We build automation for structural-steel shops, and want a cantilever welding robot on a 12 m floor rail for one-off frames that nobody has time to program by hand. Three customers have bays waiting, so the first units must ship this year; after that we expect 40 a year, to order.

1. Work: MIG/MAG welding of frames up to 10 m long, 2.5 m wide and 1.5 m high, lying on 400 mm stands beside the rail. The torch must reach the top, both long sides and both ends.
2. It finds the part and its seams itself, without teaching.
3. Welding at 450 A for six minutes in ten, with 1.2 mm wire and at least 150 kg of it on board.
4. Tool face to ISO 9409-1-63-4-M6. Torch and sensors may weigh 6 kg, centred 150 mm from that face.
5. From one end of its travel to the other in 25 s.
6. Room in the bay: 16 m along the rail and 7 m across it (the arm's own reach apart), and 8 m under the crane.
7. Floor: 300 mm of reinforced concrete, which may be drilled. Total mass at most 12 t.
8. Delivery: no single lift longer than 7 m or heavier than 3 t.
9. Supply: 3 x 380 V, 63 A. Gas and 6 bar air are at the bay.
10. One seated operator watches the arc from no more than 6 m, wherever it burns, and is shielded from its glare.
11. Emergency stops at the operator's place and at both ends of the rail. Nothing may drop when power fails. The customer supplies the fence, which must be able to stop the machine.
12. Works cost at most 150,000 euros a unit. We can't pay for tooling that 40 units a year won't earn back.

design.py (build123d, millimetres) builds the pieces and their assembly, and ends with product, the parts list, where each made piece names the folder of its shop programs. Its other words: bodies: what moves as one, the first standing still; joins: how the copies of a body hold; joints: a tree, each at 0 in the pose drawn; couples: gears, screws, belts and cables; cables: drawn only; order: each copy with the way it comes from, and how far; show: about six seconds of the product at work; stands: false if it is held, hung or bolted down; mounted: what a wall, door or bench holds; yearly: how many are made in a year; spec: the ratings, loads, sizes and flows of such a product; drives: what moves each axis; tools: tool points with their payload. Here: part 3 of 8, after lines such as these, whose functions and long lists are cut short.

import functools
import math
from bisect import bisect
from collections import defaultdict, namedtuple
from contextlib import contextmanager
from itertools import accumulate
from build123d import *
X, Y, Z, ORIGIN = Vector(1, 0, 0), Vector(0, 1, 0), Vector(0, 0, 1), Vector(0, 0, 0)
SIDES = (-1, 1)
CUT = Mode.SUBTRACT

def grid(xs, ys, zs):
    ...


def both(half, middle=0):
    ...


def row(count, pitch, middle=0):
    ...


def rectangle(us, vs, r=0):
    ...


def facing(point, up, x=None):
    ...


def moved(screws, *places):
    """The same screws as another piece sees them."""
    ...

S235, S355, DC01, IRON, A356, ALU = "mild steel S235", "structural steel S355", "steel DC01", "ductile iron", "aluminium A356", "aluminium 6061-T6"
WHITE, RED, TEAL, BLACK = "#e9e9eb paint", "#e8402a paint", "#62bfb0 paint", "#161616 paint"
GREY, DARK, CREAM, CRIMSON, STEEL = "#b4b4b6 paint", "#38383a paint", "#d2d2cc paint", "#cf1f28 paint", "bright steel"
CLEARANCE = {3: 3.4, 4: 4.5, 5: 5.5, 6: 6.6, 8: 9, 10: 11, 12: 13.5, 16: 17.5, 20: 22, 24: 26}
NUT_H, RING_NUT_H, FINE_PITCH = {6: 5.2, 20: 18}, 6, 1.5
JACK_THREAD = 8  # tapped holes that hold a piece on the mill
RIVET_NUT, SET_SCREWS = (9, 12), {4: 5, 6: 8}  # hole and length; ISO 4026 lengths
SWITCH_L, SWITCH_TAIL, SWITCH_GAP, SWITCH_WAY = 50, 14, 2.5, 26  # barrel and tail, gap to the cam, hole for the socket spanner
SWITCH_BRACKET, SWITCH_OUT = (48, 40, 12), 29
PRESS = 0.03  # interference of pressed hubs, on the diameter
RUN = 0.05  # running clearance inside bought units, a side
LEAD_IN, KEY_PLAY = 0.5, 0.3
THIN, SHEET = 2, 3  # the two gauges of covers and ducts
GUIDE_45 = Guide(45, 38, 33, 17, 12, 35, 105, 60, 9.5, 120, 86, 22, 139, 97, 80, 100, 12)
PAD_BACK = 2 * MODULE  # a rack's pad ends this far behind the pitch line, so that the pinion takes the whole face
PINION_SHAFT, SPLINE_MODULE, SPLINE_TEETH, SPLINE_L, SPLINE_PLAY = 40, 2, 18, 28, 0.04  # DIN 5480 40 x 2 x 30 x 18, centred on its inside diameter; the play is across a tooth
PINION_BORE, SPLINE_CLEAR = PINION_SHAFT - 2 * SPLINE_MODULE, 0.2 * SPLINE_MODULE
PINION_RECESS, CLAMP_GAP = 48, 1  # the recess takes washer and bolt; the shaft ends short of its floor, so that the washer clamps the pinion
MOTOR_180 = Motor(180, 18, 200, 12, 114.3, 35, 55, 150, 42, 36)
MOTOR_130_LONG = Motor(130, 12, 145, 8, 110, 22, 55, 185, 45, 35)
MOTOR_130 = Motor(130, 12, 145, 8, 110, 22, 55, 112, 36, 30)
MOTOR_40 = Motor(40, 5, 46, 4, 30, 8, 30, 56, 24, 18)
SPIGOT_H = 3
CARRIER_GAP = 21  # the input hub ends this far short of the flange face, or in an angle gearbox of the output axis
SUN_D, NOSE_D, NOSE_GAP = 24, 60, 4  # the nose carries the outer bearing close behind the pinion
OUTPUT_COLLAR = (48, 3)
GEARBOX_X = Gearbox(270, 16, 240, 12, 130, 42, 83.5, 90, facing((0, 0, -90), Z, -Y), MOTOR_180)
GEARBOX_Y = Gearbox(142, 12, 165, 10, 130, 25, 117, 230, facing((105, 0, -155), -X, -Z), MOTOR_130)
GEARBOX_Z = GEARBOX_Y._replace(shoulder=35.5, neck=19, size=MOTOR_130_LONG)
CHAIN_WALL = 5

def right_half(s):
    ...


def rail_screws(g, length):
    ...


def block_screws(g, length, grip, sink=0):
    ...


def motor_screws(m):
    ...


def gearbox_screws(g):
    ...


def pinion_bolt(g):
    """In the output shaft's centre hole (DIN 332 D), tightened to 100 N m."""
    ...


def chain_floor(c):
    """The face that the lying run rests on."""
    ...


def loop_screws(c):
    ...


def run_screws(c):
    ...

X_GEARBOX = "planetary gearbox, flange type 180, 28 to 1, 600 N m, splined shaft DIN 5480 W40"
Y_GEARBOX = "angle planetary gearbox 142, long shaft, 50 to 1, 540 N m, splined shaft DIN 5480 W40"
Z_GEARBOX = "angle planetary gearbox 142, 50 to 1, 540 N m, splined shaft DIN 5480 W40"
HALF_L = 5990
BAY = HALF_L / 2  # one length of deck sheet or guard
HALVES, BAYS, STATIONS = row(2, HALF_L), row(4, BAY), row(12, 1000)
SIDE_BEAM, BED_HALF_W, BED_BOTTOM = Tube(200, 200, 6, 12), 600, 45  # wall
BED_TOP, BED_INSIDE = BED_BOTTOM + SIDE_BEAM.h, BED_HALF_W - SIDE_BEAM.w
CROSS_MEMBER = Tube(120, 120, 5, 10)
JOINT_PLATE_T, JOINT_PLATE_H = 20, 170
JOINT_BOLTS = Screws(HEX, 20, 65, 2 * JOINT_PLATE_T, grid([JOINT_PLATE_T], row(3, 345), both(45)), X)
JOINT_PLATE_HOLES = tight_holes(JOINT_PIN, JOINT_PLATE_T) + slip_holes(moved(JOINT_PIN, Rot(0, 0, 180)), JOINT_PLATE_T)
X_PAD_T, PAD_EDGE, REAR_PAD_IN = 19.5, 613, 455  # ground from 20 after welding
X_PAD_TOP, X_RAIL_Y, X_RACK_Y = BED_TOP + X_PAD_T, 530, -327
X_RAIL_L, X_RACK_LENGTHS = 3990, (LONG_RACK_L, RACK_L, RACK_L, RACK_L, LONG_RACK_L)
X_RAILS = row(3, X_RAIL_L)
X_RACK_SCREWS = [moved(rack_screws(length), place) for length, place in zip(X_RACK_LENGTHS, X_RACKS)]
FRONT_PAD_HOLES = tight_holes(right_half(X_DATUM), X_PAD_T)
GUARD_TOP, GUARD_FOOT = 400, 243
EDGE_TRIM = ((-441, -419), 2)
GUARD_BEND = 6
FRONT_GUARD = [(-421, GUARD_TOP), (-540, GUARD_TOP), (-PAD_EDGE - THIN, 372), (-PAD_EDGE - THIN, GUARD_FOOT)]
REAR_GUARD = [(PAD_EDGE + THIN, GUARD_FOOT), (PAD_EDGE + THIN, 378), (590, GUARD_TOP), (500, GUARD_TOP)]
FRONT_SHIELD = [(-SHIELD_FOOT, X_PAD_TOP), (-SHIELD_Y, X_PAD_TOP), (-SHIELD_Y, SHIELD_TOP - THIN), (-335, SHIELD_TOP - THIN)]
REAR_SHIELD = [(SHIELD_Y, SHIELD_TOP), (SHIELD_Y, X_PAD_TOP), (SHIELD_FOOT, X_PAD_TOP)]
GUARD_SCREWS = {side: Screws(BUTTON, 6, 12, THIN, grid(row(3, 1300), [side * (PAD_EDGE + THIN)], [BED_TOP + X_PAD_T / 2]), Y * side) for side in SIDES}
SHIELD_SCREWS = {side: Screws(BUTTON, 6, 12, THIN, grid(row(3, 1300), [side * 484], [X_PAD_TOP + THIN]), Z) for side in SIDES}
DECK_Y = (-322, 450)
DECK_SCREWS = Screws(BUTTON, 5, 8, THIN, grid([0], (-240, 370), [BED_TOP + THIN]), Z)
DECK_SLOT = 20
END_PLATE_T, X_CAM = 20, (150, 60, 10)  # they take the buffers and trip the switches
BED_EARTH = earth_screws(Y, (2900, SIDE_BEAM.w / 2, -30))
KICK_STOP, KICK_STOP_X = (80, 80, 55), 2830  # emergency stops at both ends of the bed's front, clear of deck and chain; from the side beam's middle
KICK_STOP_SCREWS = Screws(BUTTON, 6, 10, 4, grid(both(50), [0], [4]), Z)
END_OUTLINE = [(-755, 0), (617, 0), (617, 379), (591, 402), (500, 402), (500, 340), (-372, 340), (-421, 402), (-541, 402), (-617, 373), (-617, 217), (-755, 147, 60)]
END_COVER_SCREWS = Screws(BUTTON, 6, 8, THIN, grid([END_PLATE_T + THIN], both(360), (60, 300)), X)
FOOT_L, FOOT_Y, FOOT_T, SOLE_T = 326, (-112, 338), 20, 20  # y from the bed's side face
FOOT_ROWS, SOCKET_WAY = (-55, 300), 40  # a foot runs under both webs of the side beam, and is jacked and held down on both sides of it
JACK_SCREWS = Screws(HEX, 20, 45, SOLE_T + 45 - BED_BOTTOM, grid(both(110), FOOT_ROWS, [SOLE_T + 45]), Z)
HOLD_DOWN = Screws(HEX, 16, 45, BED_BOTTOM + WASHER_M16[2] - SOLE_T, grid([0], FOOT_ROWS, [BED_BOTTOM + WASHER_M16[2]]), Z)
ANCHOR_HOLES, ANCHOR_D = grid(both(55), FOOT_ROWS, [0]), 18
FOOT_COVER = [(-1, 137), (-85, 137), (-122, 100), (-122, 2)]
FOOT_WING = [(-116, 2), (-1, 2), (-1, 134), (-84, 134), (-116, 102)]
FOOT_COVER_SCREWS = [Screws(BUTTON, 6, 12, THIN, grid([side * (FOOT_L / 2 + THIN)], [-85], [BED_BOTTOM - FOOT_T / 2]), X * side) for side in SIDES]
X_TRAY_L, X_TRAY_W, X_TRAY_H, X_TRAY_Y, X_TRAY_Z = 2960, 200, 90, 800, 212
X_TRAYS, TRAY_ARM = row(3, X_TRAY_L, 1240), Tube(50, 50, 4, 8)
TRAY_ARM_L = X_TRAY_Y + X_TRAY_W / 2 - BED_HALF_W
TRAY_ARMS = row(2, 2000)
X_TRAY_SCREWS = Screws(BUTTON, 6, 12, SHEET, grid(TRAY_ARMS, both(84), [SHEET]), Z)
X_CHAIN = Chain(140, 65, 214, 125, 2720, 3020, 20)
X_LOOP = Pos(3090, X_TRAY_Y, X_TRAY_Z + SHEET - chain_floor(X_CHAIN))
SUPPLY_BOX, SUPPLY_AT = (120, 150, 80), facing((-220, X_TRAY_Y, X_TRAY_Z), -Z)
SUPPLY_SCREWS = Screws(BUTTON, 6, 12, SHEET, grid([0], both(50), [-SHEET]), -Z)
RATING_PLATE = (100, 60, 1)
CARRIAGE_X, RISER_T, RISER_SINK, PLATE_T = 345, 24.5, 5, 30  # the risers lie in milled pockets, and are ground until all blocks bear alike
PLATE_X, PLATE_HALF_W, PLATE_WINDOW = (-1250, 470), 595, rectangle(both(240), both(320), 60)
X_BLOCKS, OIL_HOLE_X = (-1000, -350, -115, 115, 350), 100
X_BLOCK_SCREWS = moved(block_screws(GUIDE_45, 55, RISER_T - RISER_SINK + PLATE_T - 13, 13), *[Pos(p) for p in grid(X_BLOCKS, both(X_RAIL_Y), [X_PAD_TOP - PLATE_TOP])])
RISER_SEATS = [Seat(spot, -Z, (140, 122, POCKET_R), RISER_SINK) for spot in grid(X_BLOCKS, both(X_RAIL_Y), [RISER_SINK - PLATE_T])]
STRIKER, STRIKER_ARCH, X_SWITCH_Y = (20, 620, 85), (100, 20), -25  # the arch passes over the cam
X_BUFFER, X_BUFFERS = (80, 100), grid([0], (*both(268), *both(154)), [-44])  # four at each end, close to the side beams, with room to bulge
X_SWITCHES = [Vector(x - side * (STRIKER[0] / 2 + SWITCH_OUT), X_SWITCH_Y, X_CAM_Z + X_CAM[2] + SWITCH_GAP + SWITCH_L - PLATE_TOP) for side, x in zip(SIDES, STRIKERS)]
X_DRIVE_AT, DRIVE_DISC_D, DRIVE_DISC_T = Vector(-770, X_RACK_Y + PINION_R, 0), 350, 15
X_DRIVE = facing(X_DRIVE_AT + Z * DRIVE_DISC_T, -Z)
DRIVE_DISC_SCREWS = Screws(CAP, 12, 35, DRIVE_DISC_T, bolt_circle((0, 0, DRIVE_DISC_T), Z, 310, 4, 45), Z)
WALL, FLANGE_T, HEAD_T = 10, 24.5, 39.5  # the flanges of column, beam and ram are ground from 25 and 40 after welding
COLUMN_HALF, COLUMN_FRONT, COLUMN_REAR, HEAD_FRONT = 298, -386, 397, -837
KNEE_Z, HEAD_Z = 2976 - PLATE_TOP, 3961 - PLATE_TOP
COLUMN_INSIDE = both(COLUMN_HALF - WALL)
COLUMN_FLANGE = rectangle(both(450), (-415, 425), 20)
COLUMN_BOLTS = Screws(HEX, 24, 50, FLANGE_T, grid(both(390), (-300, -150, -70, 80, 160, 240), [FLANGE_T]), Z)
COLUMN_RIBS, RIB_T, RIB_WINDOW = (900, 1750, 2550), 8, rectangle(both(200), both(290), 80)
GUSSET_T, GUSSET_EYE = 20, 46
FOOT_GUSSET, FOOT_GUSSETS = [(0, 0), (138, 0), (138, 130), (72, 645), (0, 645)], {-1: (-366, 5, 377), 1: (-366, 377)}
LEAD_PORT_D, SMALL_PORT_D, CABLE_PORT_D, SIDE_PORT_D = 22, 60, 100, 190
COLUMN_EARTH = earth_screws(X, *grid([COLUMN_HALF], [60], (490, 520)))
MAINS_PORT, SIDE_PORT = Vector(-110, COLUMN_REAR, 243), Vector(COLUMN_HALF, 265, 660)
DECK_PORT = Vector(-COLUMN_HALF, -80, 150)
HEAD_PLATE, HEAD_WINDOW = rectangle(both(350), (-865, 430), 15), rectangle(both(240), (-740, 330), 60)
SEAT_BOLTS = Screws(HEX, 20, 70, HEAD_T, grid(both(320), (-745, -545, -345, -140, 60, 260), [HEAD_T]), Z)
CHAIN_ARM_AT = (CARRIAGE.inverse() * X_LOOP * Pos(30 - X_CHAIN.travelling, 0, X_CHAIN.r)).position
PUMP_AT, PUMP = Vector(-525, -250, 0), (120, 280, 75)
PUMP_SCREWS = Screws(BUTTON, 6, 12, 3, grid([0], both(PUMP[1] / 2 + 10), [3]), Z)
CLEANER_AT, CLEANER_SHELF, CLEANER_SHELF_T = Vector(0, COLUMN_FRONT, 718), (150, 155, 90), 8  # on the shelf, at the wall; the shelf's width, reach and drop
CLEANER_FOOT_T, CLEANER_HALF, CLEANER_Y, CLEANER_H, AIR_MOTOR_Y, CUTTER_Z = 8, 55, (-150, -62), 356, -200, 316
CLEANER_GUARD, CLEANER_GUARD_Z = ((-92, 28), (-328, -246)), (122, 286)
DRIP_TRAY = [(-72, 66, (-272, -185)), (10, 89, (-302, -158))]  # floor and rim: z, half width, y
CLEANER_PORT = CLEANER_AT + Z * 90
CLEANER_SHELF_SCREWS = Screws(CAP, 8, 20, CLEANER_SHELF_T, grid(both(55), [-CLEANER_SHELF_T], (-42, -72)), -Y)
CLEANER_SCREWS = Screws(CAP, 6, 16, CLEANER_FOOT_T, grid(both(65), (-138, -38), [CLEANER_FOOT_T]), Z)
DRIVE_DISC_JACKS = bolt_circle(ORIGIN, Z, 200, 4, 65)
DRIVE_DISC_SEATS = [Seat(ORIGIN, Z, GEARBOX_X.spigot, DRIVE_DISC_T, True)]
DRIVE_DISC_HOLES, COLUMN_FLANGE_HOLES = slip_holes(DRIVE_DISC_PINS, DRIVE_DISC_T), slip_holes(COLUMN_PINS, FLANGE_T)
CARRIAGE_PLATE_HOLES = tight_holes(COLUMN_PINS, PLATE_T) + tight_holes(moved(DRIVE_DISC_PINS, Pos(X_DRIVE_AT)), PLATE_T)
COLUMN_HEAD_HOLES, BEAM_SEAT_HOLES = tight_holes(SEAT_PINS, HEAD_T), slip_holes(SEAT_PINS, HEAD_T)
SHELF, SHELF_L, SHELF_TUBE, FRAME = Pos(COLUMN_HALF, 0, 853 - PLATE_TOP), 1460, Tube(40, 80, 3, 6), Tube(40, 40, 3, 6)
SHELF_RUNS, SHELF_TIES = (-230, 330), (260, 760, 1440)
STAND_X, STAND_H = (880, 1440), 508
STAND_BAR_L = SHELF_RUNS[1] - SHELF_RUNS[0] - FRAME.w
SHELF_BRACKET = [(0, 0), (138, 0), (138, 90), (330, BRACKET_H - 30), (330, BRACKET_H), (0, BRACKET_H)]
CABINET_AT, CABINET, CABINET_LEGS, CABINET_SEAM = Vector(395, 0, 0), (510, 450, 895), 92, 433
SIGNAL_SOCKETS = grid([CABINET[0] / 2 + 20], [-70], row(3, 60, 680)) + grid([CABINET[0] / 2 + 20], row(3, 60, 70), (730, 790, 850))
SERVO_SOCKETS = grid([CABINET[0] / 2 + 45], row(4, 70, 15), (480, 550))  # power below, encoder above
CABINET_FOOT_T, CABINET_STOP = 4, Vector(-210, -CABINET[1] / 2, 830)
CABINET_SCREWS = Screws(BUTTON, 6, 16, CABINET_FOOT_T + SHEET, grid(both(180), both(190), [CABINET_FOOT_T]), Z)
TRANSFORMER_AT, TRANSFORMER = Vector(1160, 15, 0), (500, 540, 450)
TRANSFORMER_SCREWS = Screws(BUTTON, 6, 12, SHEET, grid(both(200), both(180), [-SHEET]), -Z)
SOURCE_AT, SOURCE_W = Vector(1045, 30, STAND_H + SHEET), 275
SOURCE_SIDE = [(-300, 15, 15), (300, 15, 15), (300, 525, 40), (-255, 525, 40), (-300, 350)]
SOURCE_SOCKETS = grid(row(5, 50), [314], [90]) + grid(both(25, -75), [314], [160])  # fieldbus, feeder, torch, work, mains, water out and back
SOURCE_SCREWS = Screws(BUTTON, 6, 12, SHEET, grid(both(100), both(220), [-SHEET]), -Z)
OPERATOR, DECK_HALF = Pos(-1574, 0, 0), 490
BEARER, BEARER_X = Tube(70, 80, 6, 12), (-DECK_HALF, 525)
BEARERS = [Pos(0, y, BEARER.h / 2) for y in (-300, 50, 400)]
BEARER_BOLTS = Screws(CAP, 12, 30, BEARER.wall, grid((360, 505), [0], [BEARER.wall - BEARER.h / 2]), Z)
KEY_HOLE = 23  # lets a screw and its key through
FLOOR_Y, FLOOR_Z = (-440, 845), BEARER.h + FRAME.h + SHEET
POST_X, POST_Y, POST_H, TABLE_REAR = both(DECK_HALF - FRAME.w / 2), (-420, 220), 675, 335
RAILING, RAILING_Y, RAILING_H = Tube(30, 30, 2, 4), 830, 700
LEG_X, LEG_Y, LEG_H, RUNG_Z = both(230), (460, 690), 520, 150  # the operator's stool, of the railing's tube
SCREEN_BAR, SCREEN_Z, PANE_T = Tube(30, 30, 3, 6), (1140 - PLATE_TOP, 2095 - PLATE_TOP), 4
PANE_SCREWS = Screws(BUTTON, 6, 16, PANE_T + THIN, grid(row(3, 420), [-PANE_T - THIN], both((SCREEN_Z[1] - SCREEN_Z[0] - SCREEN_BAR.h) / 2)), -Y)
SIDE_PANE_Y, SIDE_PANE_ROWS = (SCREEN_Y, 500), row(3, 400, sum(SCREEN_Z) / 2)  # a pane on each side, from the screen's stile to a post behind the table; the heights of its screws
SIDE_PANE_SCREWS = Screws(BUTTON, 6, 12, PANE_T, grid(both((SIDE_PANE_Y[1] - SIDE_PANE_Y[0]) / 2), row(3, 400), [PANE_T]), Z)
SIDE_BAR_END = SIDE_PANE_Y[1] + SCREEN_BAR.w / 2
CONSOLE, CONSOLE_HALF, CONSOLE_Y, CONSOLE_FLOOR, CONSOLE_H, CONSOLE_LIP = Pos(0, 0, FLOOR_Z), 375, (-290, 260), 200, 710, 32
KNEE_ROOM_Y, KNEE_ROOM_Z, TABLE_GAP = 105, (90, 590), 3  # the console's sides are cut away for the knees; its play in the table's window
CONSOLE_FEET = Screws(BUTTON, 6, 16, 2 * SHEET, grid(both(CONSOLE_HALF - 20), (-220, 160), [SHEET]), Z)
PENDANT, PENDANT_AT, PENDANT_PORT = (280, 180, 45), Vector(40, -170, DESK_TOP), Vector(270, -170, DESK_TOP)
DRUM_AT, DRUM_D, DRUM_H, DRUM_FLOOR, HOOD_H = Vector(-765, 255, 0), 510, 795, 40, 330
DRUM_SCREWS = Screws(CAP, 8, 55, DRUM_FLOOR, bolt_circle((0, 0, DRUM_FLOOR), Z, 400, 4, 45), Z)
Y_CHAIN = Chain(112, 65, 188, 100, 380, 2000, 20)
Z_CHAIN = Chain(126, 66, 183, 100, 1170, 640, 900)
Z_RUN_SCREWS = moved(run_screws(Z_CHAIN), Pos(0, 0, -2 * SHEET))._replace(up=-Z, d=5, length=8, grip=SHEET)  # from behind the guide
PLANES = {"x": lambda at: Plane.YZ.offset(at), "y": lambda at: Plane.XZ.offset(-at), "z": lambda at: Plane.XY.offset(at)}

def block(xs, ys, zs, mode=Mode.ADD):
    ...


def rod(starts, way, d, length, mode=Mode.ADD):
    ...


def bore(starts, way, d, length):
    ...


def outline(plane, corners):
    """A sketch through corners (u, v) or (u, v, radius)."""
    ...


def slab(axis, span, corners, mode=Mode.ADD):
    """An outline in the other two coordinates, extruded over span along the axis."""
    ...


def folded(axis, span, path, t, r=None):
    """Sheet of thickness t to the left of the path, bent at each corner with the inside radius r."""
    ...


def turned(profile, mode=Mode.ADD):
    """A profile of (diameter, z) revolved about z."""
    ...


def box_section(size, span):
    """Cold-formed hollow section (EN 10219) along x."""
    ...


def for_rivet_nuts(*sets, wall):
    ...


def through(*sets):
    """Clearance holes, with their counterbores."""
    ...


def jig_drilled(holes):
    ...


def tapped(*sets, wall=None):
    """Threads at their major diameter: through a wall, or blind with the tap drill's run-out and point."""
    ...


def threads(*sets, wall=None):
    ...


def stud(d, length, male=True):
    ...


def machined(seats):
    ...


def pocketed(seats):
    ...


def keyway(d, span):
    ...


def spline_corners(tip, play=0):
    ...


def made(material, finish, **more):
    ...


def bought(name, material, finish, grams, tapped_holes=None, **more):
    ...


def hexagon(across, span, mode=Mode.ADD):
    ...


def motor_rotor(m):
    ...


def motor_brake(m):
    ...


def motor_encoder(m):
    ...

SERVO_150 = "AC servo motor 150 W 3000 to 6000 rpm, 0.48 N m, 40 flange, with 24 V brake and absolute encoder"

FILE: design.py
@bought(SERVO_150, "steel", STEEL, 176)
def make_servo_150_rotor():
    with BuildPart() as rotor:
        motor_rotor(MOTOR_40)
    return rotor.part


@bought(SERVO_150, "steel", BLACK, 112)
def make_servo_150_brake():
    with BuildPart() as brake:
        motor_brake(MOTOR_40)
    return brake.part


@bought(SERVO_150, "aluminium", DARK, 32)
def make_servo_150_encoder():
    with BuildPart() as encoder:
        motor_encoder(MOTOR_40)
    return encoder.part


# ======== Gearboxes of the slides ========
def hub_end(g):
    """How far the input hub reaches from the motor's flange."""
    return -g.motor.position.dot(g.motor.z_axis.direction) - CARRIER_GAP


def gearbox_rooms(g):
    """The bearing nose, rooms for planet carrier and sun shaft, and the seats of both flanges."""
    rod(ORIGIN, Z, NOSE_D, g.shoulder - NOSE_GAP)
    bore((0, 0, -20), Z, PINION_SHAFT + 2 * RUN, 20 + g.shoulder)
    bore((0, 0, -20), Z, 80 + 2 * RUN, 30)
    bore(g.motor.position, g.motor.z_axis.direction, g.size.spigot, SPIGOT_H + 1)
    bore(g.motor.position, g.motor.z_axis.direction, g.size.shaft + 16 + 2 * RUN, hub_end(g) + 1)
    through(gearbox_screws(g))
    tapped(moved(motor_screws(g.size), g.motor))


def gearbox_output(g):
    end = g.shoulder + SPLINE_L - CLAMP_GAP
    rod((0, 0, RUN - 20), Z, 80, 30 - 2 * RUN)  # planet carrier on its taper roller bearings
    rod(ORIGIN, Z, PINION_SHAFT, g.shoulder)
    rod(Z * g.shoulder, -Z, *OUTPUT_COLLAR)
    turned([(0, g.shoulder), (PINION_BORE + PRESS, g.shoulder), (PINION_BORE + PRESS, end - LEAD_IN), (PINION_BORE - 2 * LEAD_IN, end), (0, end)])
    slab("z", (g.shoulder, end - LEAD_IN), spline_corners(PINION_SHAFT - SPLINE_CLEAR, SPLINE_PLAY))
    tapped(pinion_bolt(g))


def gearbox_input(g):
    """The input's keyed hub, without the sun shaft; z = 0 is the motor's flange."""
    rod((0, 0, 8), Z, g.size.shaft + 16, hub_end(g) - 8)
    bore(ORIGIN, Z, g.size.shaft, g.size.reach + 1)
    keyway(g.size.shaft, (0, g.size.reach + 1))


def angle_gearbox(g):
    slab("z", (-g.flange, 0), rectangle(both(g.side / 2), both(g.side / 2), 18))
    rod(ORIGIN, Z, g.spigot - RUN, g.neck)
    rod(ORIGIN, -Z, g.side - 7, g.length)
    rod((0, 0, g.motor.position.Z), X, 74, g.motor.position.X)
    slab("x", (g.motor.position.X - 28, g.motor.position.X), rectangle(both(g.size.side / 2), both(g.size.side / 2, g.motor.position.Z), 8))
    gearbox_rooms(g)
    bore((0, 0, -20), -Z, 41, 10 - g.motor.position.Z)


def angle_gearbox_output(g):
    gearbox_output(g)
    rod((0, 0, -19), -Z, 40, 10 - g.motor.position.Z)  # planet stages and bevel wheel


@bought(X_GEARBOX, "alloy steel", DARK, 17000, threads(moved(motor_screws(MOTOR_180), GEARBOX_X.motor)))
def make_x_gearbox_case():
    with BuildPart() as case:
        rod(ORIGIN, -Z, GEARBOX_X.side, GEARBOX_X.flange)
        rod(ORIGIN, Z, GEARBOX_X.spigot - RUN, GEARBOX_X.neck)
        rod(ORIGIN, -Z, 176, GEARBOX_X.length)
        slab("z", (-GEARBOX_X.length, 34 - GEARBOX_X.length), rectangle(both(MOTOR_180.side / 2), both(MOTOR_180.side / 2), 30))
        gearbox_rooms(GEARBOX_X)
    return case.part


@bought(X_GEARBOX, "alloy steel", STEEL, 2300, threads(pinion_bolt(GEARBOX_X)))
def make_x_gearbox_output():
    with BuildPart() as shaft:
        gearbox_output(GEARBOX_X)
        bore((0, 0, -20), Z, SUN_D + 2 * RUN, 20)
    return shaft.part


@bought(X_GEARBOX, "alloy steel", STEEL, 600)
def make_x_gearbox_input():
    with BuildPart() as shaft:
        gearbox_input(GEARBOX_X)
        rod((0, 0, hub_end(GEARBOX_X)), Z, SUN_D, 20)
    return shaft.part


@bought(Y_GEARBOX, "alloy steel", DARK, 18000, threads(moved(motor_screws(MOTOR_130), GEARBOX_Y.motor)))
def make_y_gearbox_case():
    with BuildPart() as case:
        angle_gearbox(GEARBOX_Y)
    return case.part


@bought(Y_GEARBOX, "alloy steel", STEEL, 3500, threads(pinion_bolt(GEARBOX_Y)))
def make_y_gearbox_output():
    with BuildPart() as shaft:
        angle_gearbox_output(GEARBOX_Y)
    return shaft.part


@bought(Y_GEARBOX, "alloy steel", STEEL, 400)
def make_y_gearbox_input():
    with BuildPart() as shaft:
        gearbox_input(GEARBOX_Y)
    return shaft.part


@bought(Z_GEARBOX, "alloy steel", DARK, 18000, threads(moved(motor_screws(MOTOR_130_LONG), GEARBOX_Z.motor)))
def make_z_gearbox_case():
    with BuildPart() as case:
        angle_gearbox(GEARBOX_Z)
    return case.part


@bought(Z_GEARBOX, "alloy steel", STEEL, 2900, threads(pinion_bolt(GEARBOX_Z)))
def make_z_gearbox_output():
    with BuildPart() as shaft:
        angle_gearbox_output(GEARBOX_Z)
    return shaft.part


@bought(Z_GEARBOX, "alloy steel", STEEL, 400)
def make_z_gearbox_input():
    with BuildPart() as shaft:
        gearbox_input(GEARBOX_Z)
    return shaft.part


# ======== Energy chains, buffers and switches ========
def chain_band(c, inset, mode):
    r, inner = c.r - inset, c.r - c.h + inset
    with BuildSketch(Plane.XZ) as side:
        Circle(r)
        Circle(inner, mode=CUT)
        Rectangle(2 * r, 2 * r, align=(Align.MAX, Align.CENTER), mode=CUT)
        for length, z in ((c.travelling, inner), (c.tail, -r)):
            with Locations((0, z)):
                Rectangle(length, r - inner, align=(Align.MAX, Align.MIN))
    extrude(side.sketch, amount=c.w / 2 - inset, both=True, mode=mode)


def chain_loop(c):
    chain_band(c, 0, Mode.ADD)
    chain_band(c, CHAIN_WALL, CUT)
    seams = [Pos(-k * c.link, 0, 0) for k in range(1, int(c.travelling / c.link - 0.6) + 1)] + [Rot(0, turn, 0) for turn in range(15, 180, 30)]
    with Locations(*[seam * Pos(0, side * c.w / 2, c.r - c.h / 2) for seam in seams for side in SIDES]):
        Box(3, 4, c.h + 2, mode=CUT)  # the gaps between the links
    through(loop_screws(c))

def chain_run(c):
    half, floor = c.w / 2 + 1 + CHAIN_WALL, chain_floor(c)
    block((-c.lying, 0), both(half), (floor, c.h - c.r))
    block((-c.lying, 0), both(half - CHAIN_WALL), (floor + SHEET, 0), CUT)
    with Locations(*grid([-k * c.link for k in range(1, int(c.lying / c.link))], both(half), [c.h / 2 - c.r])):
        Box(3, 4, 2 * c.h, mode=CUT)
    if c is Z_CHAIN:
        block((-c.lying, 60 - c.lying), both(half - CHAIN_WALL), (floor, floor + 2 * SHEET))  # its steel end bracket
        tapped(Z_RUN_SCREWS, wall=2 * SHEET)
    else:
        through(run_screws(c))


X_ENERGY_CHAIN = "steel energy chain 55 x 130, R180, 6.6 m, self-supporting over 6 m with 5 kg/m of leads, with separators, end brackets and strain relief combs"


@bought(X_ENERGY_CHAIN, "steel", BLACK, 26000)
def make_x_chain_loop():
    with BuildPart() as loop:
        chain_loop(X_CHAIN)
    return loop.part


@bought(X_ENERGY_CHAIN, "steel", BLACK, 23000)
def make_x_chain_run():
    with BuildPart() as run:
        chain_run(X_CHAIN)
    return run.part


Y_ENERGY_CHAIN = "energy chain 55 x 100, R150, 3 m, with separators, end brackets and strain relief combs"


@bought(Y_ENERGY_CHAIN, "PA6-GF30", "black plastic", 2400)
def make_y_chain_loop():
    with BuildPart() as loop:
        chain_loop(Y_CHAIN)
    return loop.part


@bought(Y_ENERGY_CHAIN, "PA6-GF30", "black plastic", 5400)
def make_y_chain_run():
    with BuildPart() as run:
        chain_run(Y_CHAIN)
    return run.part


Z_ENERGY_CHAIN = "energy chain 55 x 115, R150, 2.5 m, with separators, end brackets and strain relief combs"


@bought(Z_ENERGY_CHAIN, "PA6-GF30", "black plastic", 5200)
def make_z_chain_loop():
    with BuildPart() as loop:
        chain_loop(Z_CHAIN)
    return loop.part


@bought(Z_ENERGY_CHAIN, "PA6-GF30", "black plastic", 1800, threads(Z_RUN_SCREWS, wall=2 * SHEET))
def make_z_chain_run():
    with BuildPart() as run:
        chain_run(Z_CHAIN)
    return run.part


@bought("cellular polyurethane crane buffer 80 x 100, 430 J over 70 of stroke, one stud M12", "rubber", "black rubber", 400, stud(12, 18))
def make_large_buffer():
    with BuildPart() as buffer:
        turned([(0, -18), (12, -18), (12, 0), (X_BUFFER[0], 0), (*X_BUFFER, 10), (0, X_BUFFER[1])])
    return buffer.part


@bought("rubber buffer 40 x 20, one stud M8", "rubber", "black rubber", 60, stud(8, 10))
def make_small_buffer():
    with BuildPart() as buffer:
        turned([(0, -10), (8, -10), (8, 0), (40, 0), (40, 20, 5), (0, 20)])
    return buffer.part


@bought("inductive limit switch M12, range 4, 24 V, PNP, NC", "brass", "nickel", 35, stud(12, SWITCH_L))
def make_limit_switch():
    with BuildPart() as switch:
        rod(ORIGIN, -Z, 12, SWITCH_L)
        hexagon(17, (0, 4))  # the lock nut, which keeps the gap set
        rod(ORIGIN, Z, 10, SWITCH_TAIL)  # its plug, straight or angled
    return switch.part


# ======== Bed ========
@made(S355, WHITE)
def make_side_beam():
    with BuildPart() as beam:
        box_section(SIDE_BEAM, both(HALF_L / 2))
        tapped(BED_EARTH, wall=SIDE_BEAM.wall)
        tapped(moved(KICK_STOP_SCREWS, *[facing((x, -SIDE_BEAM.w / 2, 0), -Y) for x in both(KICK_STOP_X)]), wall=SIDE_BEAM.wall)
    return beam.part


@made(S235, WHITE)
def make_cross_member():
    with BuildPart() as member:
        box_section(CROSS_MEMBER, both(BED_INSIDE))
        tapped(moved(DECK_SCREWS, Rot(0, 0, -90) * Pos(0, 0, CROSS_MEMBER.h / 2 - BED_TOP)), wall=CROSS_MEMBER.wall)
        bore(grid(both(BED_HALF_W - FOOT_ROWS[1]), [0], [-CROSS_MEMBER.h / 2]), Z, SOCKET_WAY, CROSS_MEMBER.h)  # way to the feet's inner bolts
    return member.part


@made(S355, WHITE)
def make_joint_plate():
    with BuildPart() as plate:
        block((0, JOINT_PLATE_T), both(BED_INSIDE), both(JOINT_PLATE_H / 2))
        through(JOINT_BOLTS)
        jig_drilled(JOINT_PLATE_HOLES)
    return plate.part


def bed_pad(side, inner):
    """A rail seat from the middle of the bed outward, tapped right through."""
    bays = [Pos(x, 0, 0) for x in BAYS[2:]]
    block((0, HALF_L), (inner, side * PAD_EDGE), (BED_TOP, X_PAD_TOP))
    tapped(right_half(moved(rail_screws(GUIDE_45, X_RAIL_L), *[Pos(x, side * X_RAIL_Y, X_PAD_TOP) for x in X_RAILS])), moved(SHIELD_SCREWS[side], *bays), wall=X_PAD_T)
    tapped(moved(GUARD_SCREWS[side], *bays))


@made(S355, WHITE)
def make_front_pad():
    with BuildPart() as pad:
        bed_pad(-1, X_RACK_Y - PAD_BACK)
        tapped(*[right_half(screws) for screws in X_RACK_SCREWS[2:]], wall=X_PAD_T)
        jig_drilled(FRONT_PAD_HOLES)
    return pad.part


@made(S355, WHITE)
def make_rear_pad():
    with BuildPart() as pad:
        bed_pad(1, REAR_PAD_IN)  # its rail is set parallel to the front one
    return pad.part


@made(S355, RED)
def make_bed_end_plate():
    with BuildPart() as plate:
        slab("x", (0, END_PLATE_T), END_OUTLINE)
        tapped(END_COVER_SCREWS, wall=END_PLATE_T)
    return plate.part


@made(S355, RED)
def make_x_cam():
    with BuildPart() as cam:
        block(both(X_CAM[0] / 2), both(X_CAM[1] / 2), (0, X_CAM[2]))
    return cam.part


@made(DC01, WHITE)
def make_bed_end_cover():
    with BuildPart() as cover:
        slab("x", (END_PLATE_T, END_PLATE_T + THIN), END_OUTLINE)
        through(END_COVER_SCREWS)
    return cover.part


@made(S235, WHITE)
def make_foot_plate():
    with BuildPart() as plate:
        block(both(FOOT_L / 2), FOOT_Y, (BED_BOTTOM - FOOT_T, BED_BOTTOM))
        tapped(JACK_SCREWS, wall=FOOT_T)
        through(HOLD_DOWN)
        tapped(*FOOT_COVER_SCREWS)
        bore(ANCHOR_HOLES, Z, 2 * ANCHOR_D, BED_BOTTOM)  # way to the anchor nuts
    return plate.part


@made(S235, "zinc steel")
def make_levelling_plate():
    with BuildPart() as plate:
        block(both(FOOT_L / 2 - 3), FOOT_Y, (0, SOLE_T))
        tapped(HOLD_DOWN, wall=SOLE_T)
        bore(ANCHOR_HOLES, Z, ANCHOR_D, SOLE_T)  # for the foundation's M16 chemical anchors
    return plate.part


@made(DC01, WHITE)
def make_foot_cover():
    with BuildPart() as cover:
        half, front = FOOT_L / 2 + THIN, FOOT_COVER[-1][0]
        folded("x", both(half - 2 * THIN), FOOT_COVER, THIN)
        folded("z", (2, 96), [(-half, -1), (-half, front), (half, front), (half, -1)], THIN)
        for side in SIDES:
            slab("x", (side * half, side * FOOT_L / 2), FOOT_WING)
        through(*FOOT_COVER_SCREWS)
    return cover.part


@made(DC01, "#cf3418 paint")
def make_deck_sheet():
    with BuildPart() as sheet:
        block(both(BAY / 2 - 0.5), DECK_Y, (BED_TOP, BED_TOP + THIN))
        with BuildSketch(Plane.XY.offset(BED_TOP)):
            with Locations(*[(x, head.Y) for x in row(3, 1000) for head in DECK_SCREWS.heads]):
                SlotCenterToCenter(DECK_SLOT, CLEARANCE[DECK_SCREWS.d])
        extrude(amount=THIN, mode=CUT)
    return sheet.part


@made(DC01, RED, inside=BLACK)
def make_front_guard():
    with BuildPart() as guard:
        folded("x", both(BAY / 2 - 0.25), FRONT_GUARD, THIN, GUARD_BEND)
        through(GUARD_SCREWS[-1])
    return guard.part


@made(DC01, RED, inside=BLACK)
def make_rear_guard():
    with BuildPart() as guard:
        folded("x", both(BAY / 2 - 0.25), REAR_GUARD, THIN, GUARD_BEND)
        through(GUARD_SCREWS[1])
    return guard.part


@bought("self-adhesive rubber edge strip 22 x 2", "rubber", "black rubber", 160)
def make_edge_trim():
    with BuildPart() as strip:
        block(both(BAY / 2 - 0.25), EDGE_TRIM[0], (GUARD_TOP, GUARD_TOP + EDGE_TRIM[1]))
    return strip.part


@made(DC01, BLACK)
def make_rack_shield():
    with BuildPart() as shield:
        folded("x", both(BAY / 2 - 0.25), FRONT_SHIELD, THIN, GUARD_BEND)
        through(SHIELD_SCREWS[-1])
    return shield.part


@made(DC01, BLACK)
def make_rail_shield():
    with BuildPart() as shield:
        folded("x", both(BAY / 2 - 0.25), REAR_SHIELD, THIN)
        through(SHIELD_SCREWS[1])
    return shield.part


def channel(half, high):
    return [(-half, high), (-half, 0), (half, 0), (half, high)]


@made(DC01, GREY)
def make_x_chain_tray():
    with BuildPart() as tray:
        folded("x", both(X_TRAY_L / 2 - 0.25), channel(X_TRAY_W / 2, X_TRAY_H), SHEET)
        through(X_TRAY_SCREWS, moved(SUPPLY_SCREWS, Pos(-X_TRAYS[1], -X_TRAY_Y, -X_TRAY_Z) * SUPPLY_AT))
        slab("z", (0, SHEET), rectangle(both(80, SUPPLY_AT.position.X + 175 - X_TRAYS[1]), both(45), 20), CUT)  # the supply's way up
        through(moved(run_screws(X_CHAIN), Pos(-X_TRAYS[1], -X_TRAY_Y, -X_TRAY_Z) * X_LOOP))
    return tray.part


@bought("supply terminal box 3 x 380 V 63 A, with earth stud, work-lead socket, safety terminals for stops, gates and light curtains, cable glands, and gas and air couplings", "aluminium", GREY, 1500, threads(SUPPLY_SCREWS))
def make_supply_box():
    with BuildPart() as box:
        slab("z", (0, SUPPLY_BOX[2]), rectangle(both(SUPPLY_BOX[0] / 2), both(SUPPLY_BOX[1] / 2), 8))
        tapped(SUPPLY_SCREWS)
    return box.part


@made("aluminium 5052-H32", DARK)
def make_rating_plate():
    with BuildPart() as plate:
        slab("y", (-RATING_PLATE[2], 0), rectangle(both(RATING_PLATE[0] / 2), both(RATING_PLATE[1] / 2), 4))
    return plate.part


@made(S235, WHITE)
def make_tray_arm():
    with BuildPart() as arm:
        box_section(TRAY_ARM, (0, TRAY_ARM_L))
        for_rivet_nuts(moved(X_TRAY_SCREWS._replace(heads=X_TRAY_SCREWS.heads[:2]), Pos(X_TRAY_Y - BED_HALF_W, 0, TRAY_ARM.h / 2) * Rot(0, 0, 90) * Pos(-TRAY_ARMS[0], 0, 0)), wall=TRAY_ARM.wall)
    return arm.part


# ======== Carriage and column ========
@made(S355, WHITE)
def make_riser():
    with BuildPart() as riser:
        block(both(GUIDE_45.block_w / 2), both(GUIDE_45.block_w / 2), (0, RISER_T))
        through(moved(block_screws(GUIDE_45, 0, RISER_T), Pos(0, 0, -GUIDE_45.top)))  # a spacer that is only squeezed, as wide as its block
    return riser.part


@made(S355, WHITE)
def make_carriage_plate():
    with BuildPart() as plate:
        slab("z", (-PLATE_T, 0), rectangle(PLATE_X, both(PLATE_HALF_W), 20))
        slab("z", (-PLATE_T, 0), PLATE_WINDOW, CUT)
        bore(X_DRIVE_AT, -Z, GEARBOX_X.spigot + 10, PLATE_T)
        bore(X_SWITCHES, Z, SWITCH_WAY, STRIKER[2])
        bore(grid([x + OIL_HOLE_X for x in X_BLOCKS], both(X_RAIL_Y), [0]), -Z, 11, PLATE_T)
        pocketed(RISER_SEATS)
        through(X_BLOCK_SCREWS)
        tapped(COLUMN_BOLTS, moved(DRIVE_DISC_SCREWS, Pos(X_DRIVE_AT)), moved(PUMP_SCREWS, Pos(PUMP_AT)), wall=PLATE_T)
        tapped(moved(BEARER_BOLTS, *[OPERATOR * place for place in BEARERS]), moved(DRUM_SCREWS, Pos(DRUM_AT)), wall=PLATE_T)
        jig_drilled(CARRIAGE_PLATE_HOLES)
    return plate.part


@made(S355, WHITE)
def make_striker():
    with BuildPart() as plate:
        block(both(STRIKER[0] / 2), both(STRIKER[1] / 2), (-STRIKER[2], 0))
        slab("x", both(STRIKER[0]), rectangle(both(STRIKER_ARCH[0] / 2, X_SWITCH_Y), both(STRIKER_ARCH[1], -STRIKER[2]), 10), CUT)
        bore([spot - X * (STRIKER[0] / 2) for spot in X_BUFFERS], X, 12, STRIKER[0])  # M12 for the buffers
    return plate.part


@made(S235, WHITE)
def make_switch_bracket():
    with BuildPart() as bracket:
        block((-SWITCH_OUT, SWITCH_BRACKET[0] - SWITCH_OUT), both(SWITCH_BRACKET[1] / 2), (-SWITCH_BRACKET[2], 0))
        bore(ORIGIN, -Z, 12, SWITCH_BRACKET[2])  # M12
    return bracket.part


@made(S355, GREY)
def make_drive_disc():
    with BuildPart() as disc:
        rod(ORIGIN, Z, DRIVE_DISC_D, DRIVE_DISC_T)
        machined(DRIVE_DISC_SEATS)
        bore(DRIVE_DISC_JACKS, Z, JACK_THREAD, DRIVE_DISC_T)
        through(DRIVE_DISC_SCREWS)  # their play sets the mesh
        tapped(moved(gearbox_screws(GEARBOX_X), Pos(-X_DRIVE_AT) * X_DRIVE), wall=DRIVE_DISC_T)
        jig_drilled(DRIVE_DISC_HOLES)
    return disc.part


@made(S355, WHITE)
def make_column_flange():
    with BuildPart() as plate:
        slab("z", (0, FLANGE_T), COLUMN_FLANGE)
        slab("z", (0, FLANGE_T), PLATE_WINDOW, CUT)
        bore(X_SWITCHES[1], Z, SWITCH_WAY, STRIKER[2] + FLANGE_T)
        through(COLUMN_BOLTS)
        jig_drilled(COLUMN_FLANGE_HOLES)
    return plate.part


def column_side():
    slab("x", both(WALL / 2), [(COLUMN_FRONT, FLANGE_T), (COLUMN_REAR, FLANGE_T), (COLUMN_REAR, HEAD_Z), (HEAD_FRONT, HEAD_Z), (COLUMN_FRONT, KNEE_Z)])


@made(S355, WHITE)
def make_column_left_wall():
    with BuildPart() as plate:
        column_side()
        bore((-WALL, DECK_PORT.Y, DECK_PORT.Z), X, SMALL_PORT_D, 2 * WALL)
    return plate.part


@made(S355, WHITE)
def make_column_right_wall():
    with BuildPart() as plate:
        column_side()
        bore((-WALL, SIDE_PORT.Y, SIDE_PORT.Z), X, SIDE_PORT_D, 2 * WALL)
        tapped(moved(COLUMN_EARTH, Pos(WALL / 2 - COLUMN_HALF, 0, 0)), wall=WALL)
    return plate.part


@made(S355, WHITE)
def make_column_front_wall():
    with BuildPart() as plate:
        slope = (Vector(HEAD_FRONT, HEAD_Z) - Vector(COLUMN_FRONT, KNEE_Z)).normalized()
        top = Vector(HEAD_FRONT, HEAD_Z) + slope * (WALL * slope.X / slope.Y)  # its square edge meets the head plate inside
        folded("x", COLUMN_INSIDE, [(top.X, top.Y), (COLUMN_FRONT, KNEE_Z), (COLUMN_FRONT, FLANGE_T)], WALL, 2.5 * WALL)
        tapped(moved(CLEANER_SHELF_SCREWS, Pos(CLEANER_AT)), wall=WALL)
        bore(CLEANER_PORT, Y, LEAD_PORT_D, WALL)
    return plate.part


@made(S355, WHITE)
def make_column_rear_wall():
    with BuildPart() as plate:
        block(COLUMN_INSIDE, (COLUMN_REAR - WALL, COLUMN_REAR), (FLANGE_T, HEAD_Z))
        bore(MAINS_PORT, -Y, CABLE_PORT_D, WALL)
    return plate.part


@made(S235, WHITE)
def make_column_diaphragm():
    with BuildPart() as plate:
        block(COLUMN_INSIDE, (COLUMN_FRONT + WALL, COLUMN_REAR - WALL), (0, RIB_T))
        slab("z", (0, RIB_T), RIB_WINDOW, CUT)
    return plate.part


@made(S355, WHITE)
def make_column_head():
    with BuildPart() as plate:
        slab("z", (-HEAD_T, 0), HEAD_PLATE)
        slab("z", (-HEAD_T, 0), HEAD_WINDOW, CUT)
        tapped(SEAT_BOLTS, wall=HEAD_T)
        jig_drilled(COLUMN_HEAD_HOLES)
    return plate.part


@made(S355, WHITE)
def make_foot_gusset():
    with BuildPart() as gusset:
        slab("y", both(GUSSET_T / 2), FOOT_GUSSET)
        bore((78, -GUSSET_T, 70), Y, GUSSET_EYE, 2 * GUSSET_T)
    return gusset.part


@made(S235, WHITE)
def make_chain_arm():
    with BuildPart() as arm:
        folded("y", (COLUMN_REAR - CHAIN_ARM_AT.Y, X_CHAIN.w / 2), channel(60, 50), SHEET)
        through(moved(loop_screws(X_CHAIN), Pos(X_CHAIN.travelling - 30, 0, -X_CHAIN.r)))
    return arm.part


@bought("electric lubrication pump 24 V with distributor, 2 litres", "aluminium", WHITE, 3500)
def make_lubrication_pump():
    with BuildPart() as pump:
        slab("z", (0, PUMP[2]), rectangle(both(PUMP[0] / 2), both(PUMP[1] / 2), 8))
        block(both(20), both(PUMP[1] / 2 + 20), (0, PUMP_SCREWS.grip))
        through(PUMP_SCREWS)
    return pump.part


@made(S235, WHITE)
def make_cleaner_shelf():
    with BuildPart() as shelf:
        wide, reach, drop = CLEANER_SHELF
        folded("x", both(wide / 2), [(0, -drop), (0, 0), (-reach, 0)], CLEANER_SHELF_T, 1.5 * CLEANER_SHELF_T)
        through(CLEANER_SHELF_SCREWS)
        tapped(CLEANER_SCREWS, wall=CLEANER_SHELF_T)
    return shelf.part


def drip_tray(wall, mode):
    loft([outline(PLANES["z"](z + wall * (z < 0)), rectangle(both(half - wall), (ys[0] + wall, ys[1] - wall), 12 - wall)).face() for z, half, ys in DRIP_TRAY], ruled=True, mode=mode)


@bought("torch cleaning station with reamer, wire cutter and sprayer, 24 V, 6 bar", "aluminium", "#5b9fd0 paint", 14000)
def make_torch_cleaner():
    with BuildPart() as station:
        front, ((left, right), (nose, back)), (low, high) = CLEANER_Y[0], CLEANER_GUARD, CLEANER_GUARD_Z
        slab("z", (0, CLEANER_H), rectangle(both(CLEANER_HALF), CLEANER_Y, 12))
        fillet(station.faces().sort_by(Axis.Z)[-1].edges(), 8)
        slab("z", (0, CLEANER_FOOT_T), rectangle(both(CLEANER_SHELF[0] / 2), (front - 12, -28), 6))
        slab("z", (55, 240), rectangle((-112, -40), (-126, -48), 20))  # valve box
        bore((-112, -90, 80), X, 18, 10)  # its exhaust
        drip_tray(0, Mode.ADD)
        drip_tray(SHEET, CUT)
        slab("z", (low, high), rectangle((left, right), (nose, back), 18))  # guard round the reamer
        slab("z", (low + SHEET, high), rectangle((left + 4, right - 4), (nose + 4, back - 4), 14), CUT)
        slab("y", (nose, nose + 4), rectangle(both(9, -5), both(30, high), 8), CUT)  # slot for the wire
        with Locations(((left + right) / 2, (nose + back) / 2, low)):
            rod(grid(both(28), [0], [0]), Z, 18, high - low - 12)  # jaws that grip the gas nozzle
            rod(ORIGIN, Z, 14, high - low - 50)  # reamer
        slab("z", (low + 35, high - 35), rectangle((left - 28, left + 2), (nose + 14, back - 26), 10))  # spray valve
        rod((left - 14, nose + 36, high - 35), Z, 14, 14)
        slab("z", (200, 258), rectangle((-52, 30), (back - 2, front + 8), 10))  # gear head
        rod((-52, AIR_MOTOR_Y, 228), -X, 46, 34)  # cylinder of the jaws
        with Locations((-10, AIR_MOTOR_Y, 200)):  # air motor
            for d, span in ((70, (-70, 0)), (54, (-100, -70)), (18, (-115, -100))):
                rod(Z * span[0], Z, d, span[1] - span[0])
        slab("x", (-CLEANER_HALF + 4, -CLEANER_HALF + 14), [(front + 14, 250), (front + 14, CLEANER_H - 6), (front - 40, CLEANER_H - 6, 20), (back + 4, 295, 12), (back + 4, 250)])  # cheek of the wire cutter
        with Locations((0, front, CUTTER_Z)):  # wire cutter: cylinder, nose, mouth and air fitting
            rod(Y * 14, -Y, 72, 64)
            rod(-Y * 50, -Y, 54, 20)
            bore(-Y * 70, Y, 36, 24)
            rod((18, -36, 25), Z, 10, 26)
        rod(grid([CLEANER_HALF], [front + 28], (60, 205, 270)), X, 12, 3)  # cover screws
        through(CLEANER_SCREWS)
    return station.part


# ======== Equipment shelf ========
@made(S355, WHITE)
def make_shelf_bracket():
    with BuildPart() as bracket:
        slab("y", both(WALL / 2), SHELF_BRACKET)
        bore((78, -WALL, 70), Y, GUSSET_EYE, 2 * WALL)
    return bracket.part


@made(S235, WHITE)
def make_shelf_bearer():
    with BuildPart() as tube:
        box_section(SHELF_TUBE, (0, SHELF_L))
        bore((490, -SHELF_TUBE.w, 0), Y, GUSSET_EYE, 2 * SHELF_TUBE.w)  # lifting eye
    return tube.part


@made(S235, WHITE)
def make_shelf_tie():
    with BuildPart() as tube:
        box_section(SHELF_TUBE, (0, STAND_BAR_L))
    return tube.part


@made(S235, WHITE)
def make_shelf_sheet():
    with BuildPart() as sheet:
        block((120, SHELF_L), (SHELF_RUNS[0] - FRAME.w / 2, SHELF_RUNS[1] + FRAME.w / 2), (-SHEET, 0))
        through(moved(CABINET_SCREWS, Pos(CABINET_AT)), moved(TRANSFORMER_SCREWS, Pos(TRANSFORMER_AT)))
    return sheet.part


@made(S235, WHITE)
def make_stand_leg():
    with BuildPart() as tube:
        box_section(FRAME, (0, STAND_H))
    return tube.part


@made(S235, WHITE)
def make_stand_bar():
    with BuildPart() as tube:
        box_section(FRAME, (0, STAND_BAR_L))
    return tube.part


@made(S235, WHITE)
def make_stand_top():
    with BuildPart() as sheet:
        block(both(STAND_BAR_L / 2 + FRAME.w, sum(STAND_X) / 2), both(STAND_BAR_L / 2 + FRAME.w, sum(SHELF_RUNS) / 2), (STAND_H, STAND_H + SHEET))
        through(moved(SOURCE_SCREWS, Pos(SOURCE_AT)))
    return sheet.part


CONTROLLER = "robot controller 3 x 380 V 15 kVA: nine servo channels, motion and safety boards, 24 V 20 A and 10 A supplies, mains filter, braking resistors"


@bought(CONTROLLER, "steel", CREAM, 52000, [{**stud(22, 0, False)[0], "from": CABINET_STOP, "to": CABINET_STOP + Y * 12}])
def make_controller_cabinet():
    with BuildPart() as cabinet:
        xs, ys, top = both(CABINET[0] / 2), both(CABINET[1] / 2), CABINET_LEGS + CABINET[2]
        block(xs, ys, (CABINET_LEGS, top))
        block(both(xs[1] - 2), both(ys[1] - 2), (CABINET_LEGS + 2, top - 2), CUT)
        for span, zs in (((-165, 250), (CABINET_SEAM + 3, top - 5)), (both(250), (CABINET_LEGS + 5, CABINET_SEAM - 3))):  # doors
            slab("y", (ys[0] - 10, ys[0]), rectangle(span, zs, 6))
        for head in CABINET_SCREWS.heads:
            leg = math.copysign(xs[1] - 25, head.X)
            block(both(20, leg), both(20, head.Y), (0, CABINET_LEGS))
            block((0.9 * head.X, leg), both(20, head.Y), (0, CABINET_FOOT_T))
        rod([CABINET_STOP + Z * z for z in both(60)], -Y, 34, 16)  # on switch and its lamp
        for y in both(60, 70):  # cable hooks
            slab("y", both(8, y), [(xs[1], 900), (xs[1] + 40, 900), (xs[1] + 40, 940), (xs[1] + 34, 940), (xs[1] + 34, 906), (xs[1], 906)])
        rod(CABINET_STOP, Y, 34, 12)
        bore(CABINET_STOP, Y, 22, 12)
        rod(SIGNAL_SOCKETS, -X, 36, 20)
        rod(SERVO_SOCKETS, -X, 50, 45)
        with Locations(*grid([xs[1]], [-90], row(4, 18, 160))):
            Box(8, 130, 8, mode=CUT)  # air inlet
        with Locations(*grid([xs[0]], [0], row(6, 18, 860))):
            Box(8, 130, 8, mode=CUT)  # air outlet
        through(CABINET_SCREWS)
    return cabinet.part


@bought(CONTROLLER, "aluminium", DARK, 2800)
def make_servo_drive():
    with BuildPart() as drive:
        block(both(40), (-190, 0), both(100))
        block(both(25), (-205, -190), (-85, 20))
    return drive.part


@bought(CONTROLLER, "aluminium", GREY, 10500)
def make_control_rack():
    with BuildPart() as rack:
        block(both(220), (-160, 0), both(90))  # motion board, safety board and 24 V control supply
        with Locations(*grid(row(5, 84), [-164], [0])):
            Box(70, 8, 160)
        block(both(100), (-115, 0), (90, 150))  # the brakes' own 24 V supply
    return rack.part


@bought("foot-operated emergency stop in a die-cast box, 60 mm mushroom, pull release, 2 NC", "aluminium", "#f2c200 paint", 550)
def make_kick_stop():
    with BuildPart() as stop:
        w, h, top = KICK_STOP
        slab("z", (0, top), rectangle(both(w / 2), both(h / 2), 8))
        slab("z", (0, KICK_STOP_SCREWS.grip), rectangle(both(w / 2 + 20), both(15), 5))
        turned([(0, top), (30, top), (30, top + 14), (60, top + 14), (60, top + 30, 8), (0, top + 30)])
        through(KICK_STOP_SCREWS)
    return stop.part

@bought("teach pendant 24 V 10 W with three-position enabling switch, mode key and emergency stop", "ABS", "black plastic", 1300)
def make_teach_pendant():
    with BuildPart() as pendant:
        w, h, top = PENDANT
        slab("z", (0, top), rectangle(both(w / 2), both(h / 2), 25))
        block((-115, 65), both(60), (top - 2, top), CUT)  # screen
        rod((105, 50, top), Z, 32, 20)  # emergency stop
        rod((105, 0, top), Z, 20, 10)  # mode key
        block((-w / 2 - 8, -w / 2), both(40), (12, 32))  # enabling switch
    return pendant.part


@bought("emergency stop 22 mm, 40 mm mushroom, twist release, 2 NC", "PA6", "red plastic", 60, stud(22, 13))
def make_emergency_stop():
    with BuildPart() as button:
        turned([(0, -45), (20, -45), (20, -13), (22, -13), (22, 0), (30, 0), (30, 14), (40, 14), (40, 30, 6), (0, 30)])
    return button.part


@bought("push button 22 mm, 1 NO", "PA6", "black plastic", 35, stud(22, 13))
def make_push_button():
    with BuildPart() as button:
        turned([(0, -45), (20, -45), (20, -13), (22, -13), (22, 0), (30, 0), (30, 10), (23, 10), (23, 13), (0, 13)])
    return button.part


def ring_nut(d):
    hexagon(d + 6, (-RING_NUT_H, 0))
    bore(ORIGIN, -Z, d, RING_NUT_H)


@bought("fixing nut M22 x 1.5", "PA6", "grey plastic", 2, stud(22, RING_NUT_H, False))
def make_button_nut():
    with BuildPart() as nut:
        ring_nut(22)
    return nut.part


@bought("isolating transformer 3 x 380 V 15 kVA in its enclosure, with main switch and fuses", "steel", CREAM, 95000, threads(TRANSFORMER_SCREWS))
def make_transformer():
    with BuildPart() as box:
        front = -TRANSFORMER[1] / 2
        block(both(TRANSFORMER[0] / 2), both(-front), (0, TRANSFORMER[2]))
        slab("y", (front - 12, front), rectangle(both(225), (25, TRANSFORMER[2] - 20), 10))  # door
        rod((55, front, 350), -Y, 60, 36)  # main switch
        rod(grid(both(190), [front], both(55, 225)), -Y, 12, 42)
        rod(grid(both(190), [front - 42], [160]), Z, 14, 130)  # bow handles
        rod(grid(both(195), [front], (55, TRANSFORMER[2] - 50)), -Y, 20, 17)  # the door's screws
        with Locations(*grid([TRANSFORMER[0] / 2], [0], row(9, 30, 270))):
            Box(8, 340, 12, mode=CUT)  # vents
        tapped(TRANSFORMER_SCREWS)
    return box.part


POWER_SOURCE = "MIG/MAG power source 500 A at 60 % duty, 3 x 380 V 25 kVA, with fieldbus and built-in water cooler"


@bought(POWER_SOURCE, "steel", CRIMSON, 48000, threads(SOURCE_SCREWS))
def make_power_source():
    with BuildPart() as case:
        slab("x", both(SOURCE_W / 2), SOURCE_SIDE)
        slab("y", both(320), [(-140, 0), (140, 0), (140, 490), (100, 530), (-100, 530), (-140, 490)], Mode.INTERSECT)
        rod([head + Z * SHEET for head in SOURCE_SCREWS.heads], Z, 50, 20)  # feet
        block(both(50), (-300, -288), (45, 325), CUT)
        with Locations(*grid([0], [-288], row(9, 30, 185))):
            Box(84, 16, 16, mode=CUT)  # grille
        for side in SIDES:
            block((side * 65, side * 125), (-300, -292), (45, 325), CUT)
        rod(grid(both(95), [-292], row(3, 90, 180)), -Y, 42, 20)  # welding and control sockets
        rod(SOURCE_SOCKETS, -Y, 36, 14)
        with Locations(*[Pos(0, y, 540) * Rot(0, 90, 0) for y in both(170, 30)]):
            Torus(18, 5)  # lifting eyes
        tapped(SOURCE_SCREWS)
    return case.part


@bought(POWER_SOURCE, "steel", DARK, 2500)
def make_power_source_side():
    with BuildPart() as panel:
        slab("x", both(1), rectangle((-235, 285), (60, 470), 12))
    return panel.part


@bought(POWER_SOURCE, "PC", "light grey plastic", 500)
def make_power_source_panel():
    with BuildPart() as panel:
        slab("z", (0, 4), rectangle(both(110), both(68), 14))
        with Locations(*grid(row(3, 66), [36], [4])):
            Box(48, 26, 3, mode=CUT)  # displays
        rod(grid(row(6, 34), (-8, -42), [4]), Z, 16, 4)
    return panel.part


# ======== Operator's deck ========
@made(S355, WHITE)
def make_deck_bearer():
    with BuildPart() as tube:
        box_section(BEARER, BEARER_X)
        through(BEARER_BOLTS)
        bore(list(BEARER_BOLTS.heads), Z, KEY_HOLE, BEARER.h)
    return tube.part


@made(S355, WHITE)
def make_deck_joist():
    with BuildPart() as tube:
        box_section(FRAME, FLOOR_Y)
    return tube.part


@made(S235, WHITE)
def make_deck_cross_bar():
    with BuildPart() as tube:
        box_section(FRAME, both(DECK_HALF - FRAME.w))
    return tube.part


@made(S235, WHITE)
def make_deck_floor():
    with BuildPart() as sheet:
        block(both(DECK_HALF), FLOOR_Y, (-SHEET, 0))
        through(CONSOLE_FEET)
        bore([Vector(BEARER_BOLTS.heads[0].X, place.position.Y, 0) for place in BEARERS], -Z, KEY_HOLE, SHEET)
    return sheet.part


@made(S235, WHITE)
def make_deck_post():
    with BuildPart() as tube:
        box_section(FRAME, (0, POST_H))
    return tube.part


@made(S235, WHITE)
def make_table_leg():
    with BuildPart() as tube:
        box_section(FRAME, (0, POST_H - FRAME.h))
    return tube.part


@made(S235, WHITE)
def make_deck_side_bar():
    with BuildPart() as tube:
        box_section(FRAME, (POST_Y[0] + FRAME.w / 2, TABLE_REAR))
    return tube.part


@made(DC01, WHITE)
def make_table_top():
    with BuildPart() as top:
        slab("z", (POST_H, POST_H + THIN), rectangle(both(DECK_HALF), (FLOOR_Y[0], TABLE_REAR), FRAME.r))
        slab("z", (POST_H, POST_H + THIN), rectangle(both(CONSOLE_HALF + TABLE_GAP), (CONSOLE_Y[0] - TABLE_GAP, CONSOLE_Y[1] + TABLE_GAP), TABLE_GAP), CUT)
    return top.part


@made(S235, GREY)
def make_stool_leg():
    with BuildPart() as tube:
        box_section(RAILING, (0, LEG_H))
    return tube.part


@made(S235, GREY)
def make_long_stool_rung():
    with BuildPart() as tube:
        box_section(RAILING, both(LEG_X[1] - RAILING.w / 2))
    return tube.part


@made(S235, GREY)
def make_short_stool_rung():
    with BuildPart() as tube:
        box_section(RAILING, (LEG_Y[0] + RAILING.w / 2, LEG_Y[1] - RAILING.w / 2))
    return tube.part


@made(S235, GREY)
def make_stool_seat():
    with BuildPart() as seat:
        slab("z", (LEG_H, LEG_H + SHEET), rectangle(both(LEG_X[1] + RAILING.w / 2), (LEG_Y[0] - RAILING.w / 2, LEG_Y[1] + RAILING.w / 2), RAILING.r))
    return seat.part


@made(S355, GREY)
def make_railing_post():
    with BuildPart() as tube:
        box_section(RAILING, (0, RAILING_H - RAILING.h))
    return tube.part


@made(S235, GREY)
def make_railing_bar():
    with BuildPart() as tube:
        box_section(RAILING, both(DECK_HALF))
    return tube.part


@made(S235, WHITE)
def make_screen_bar():
    with BuildPart() as tube:
        box_section(SCREEN_BAR, both(DECK_HALF))
        bore([Vector(head.X, -SCREEN_BAR.w / 2, 0) for head in PANE_SCREWS.heads[::2]], Y, RIVET_NUT[0], SCREEN_BAR.wall)
    return tube.part


@made(S235, WHITE)
def make_screen_stile():
    with BuildPart() as tube:
        box_section(SCREEN_BAR, (0, SCREEN_Z[1] - SCREEN_Z[0] - 2 * SCREEN_BAR.h))
        bore([Vector(z - SCREEN_Z[0] - SCREEN_BAR.h, 0, -SCREEN_BAR.h / 2) for z in SIDE_PANE_ROWS], Z, RIVET_NUT[0], SCREEN_BAR.wall)
    return tube.part


@made(S235, WHITE)
def make_side_screen_post():
    with BuildPart() as tube:
        box_section(SCREEN_BAR, (0, SCREEN_Z[1] - SCREEN_BAR.h - FLOOR_Z))
        bore([Vector(z - FLOOR_Z, 0, -SCREEN_BAR.h / 2) for z in SIDE_PANE_ROWS], Z, RIVET_NUT[0], SCREEN_BAR.wall)
    return tube.part


@made(S235, WHITE)
def make_side_screen_bar():
    with BuildPart() as tube:
        box_section(SCREEN_BAR, (FLOOR_Y[0], SIDE_BAR_END))
    return tube.part


@made("PC V0", "#3d1512 plastic")
def make_side_arc_screen():
    with BuildPart() as pane:
        wide, high = SIDE_PANE_SCREWS.heads[-1].X + SCREEN_BAR.w / 2 - 2, (SCREEN_Z[1] - SCREEN_Z[0]) / 2 - SCREEN_BAR.h - 2  # clear of the bars' end plugs
        slab("z", (0, PANE_T), rectangle(both(wide), both(high)))
        through(SIDE_PANE_SCREWS)
    return pane.part


@made("PC V0", "#3d1512 plastic")
def make_arc_screen():
    with BuildPart() as pane:
        block(both(DECK_HALF - 2), (-PANE_T, 0), both((SCREEN_Z[1] - SCREEN_Z[0]) / 2 - 2))
        through(PANE_SCREWS)
    return pane.part


@made(DC01, WHITE)
def make_screen_bezel():
    with BuildPart() as bezel:
        half = (SCREEN_Z[1] - SCREEN_Z[0]) / 2
        block(both(DECK_HALF), (-PANE_T - THIN, -PANE_T), both(half))
        slab("y", (-10, 0), rectangle(both(DECK_HALF - SCREEN_BAR.h), both(half - SCREEN_BAR.h), 3), CUT)
        through(PANE_SCREWS)
    return bezel.part
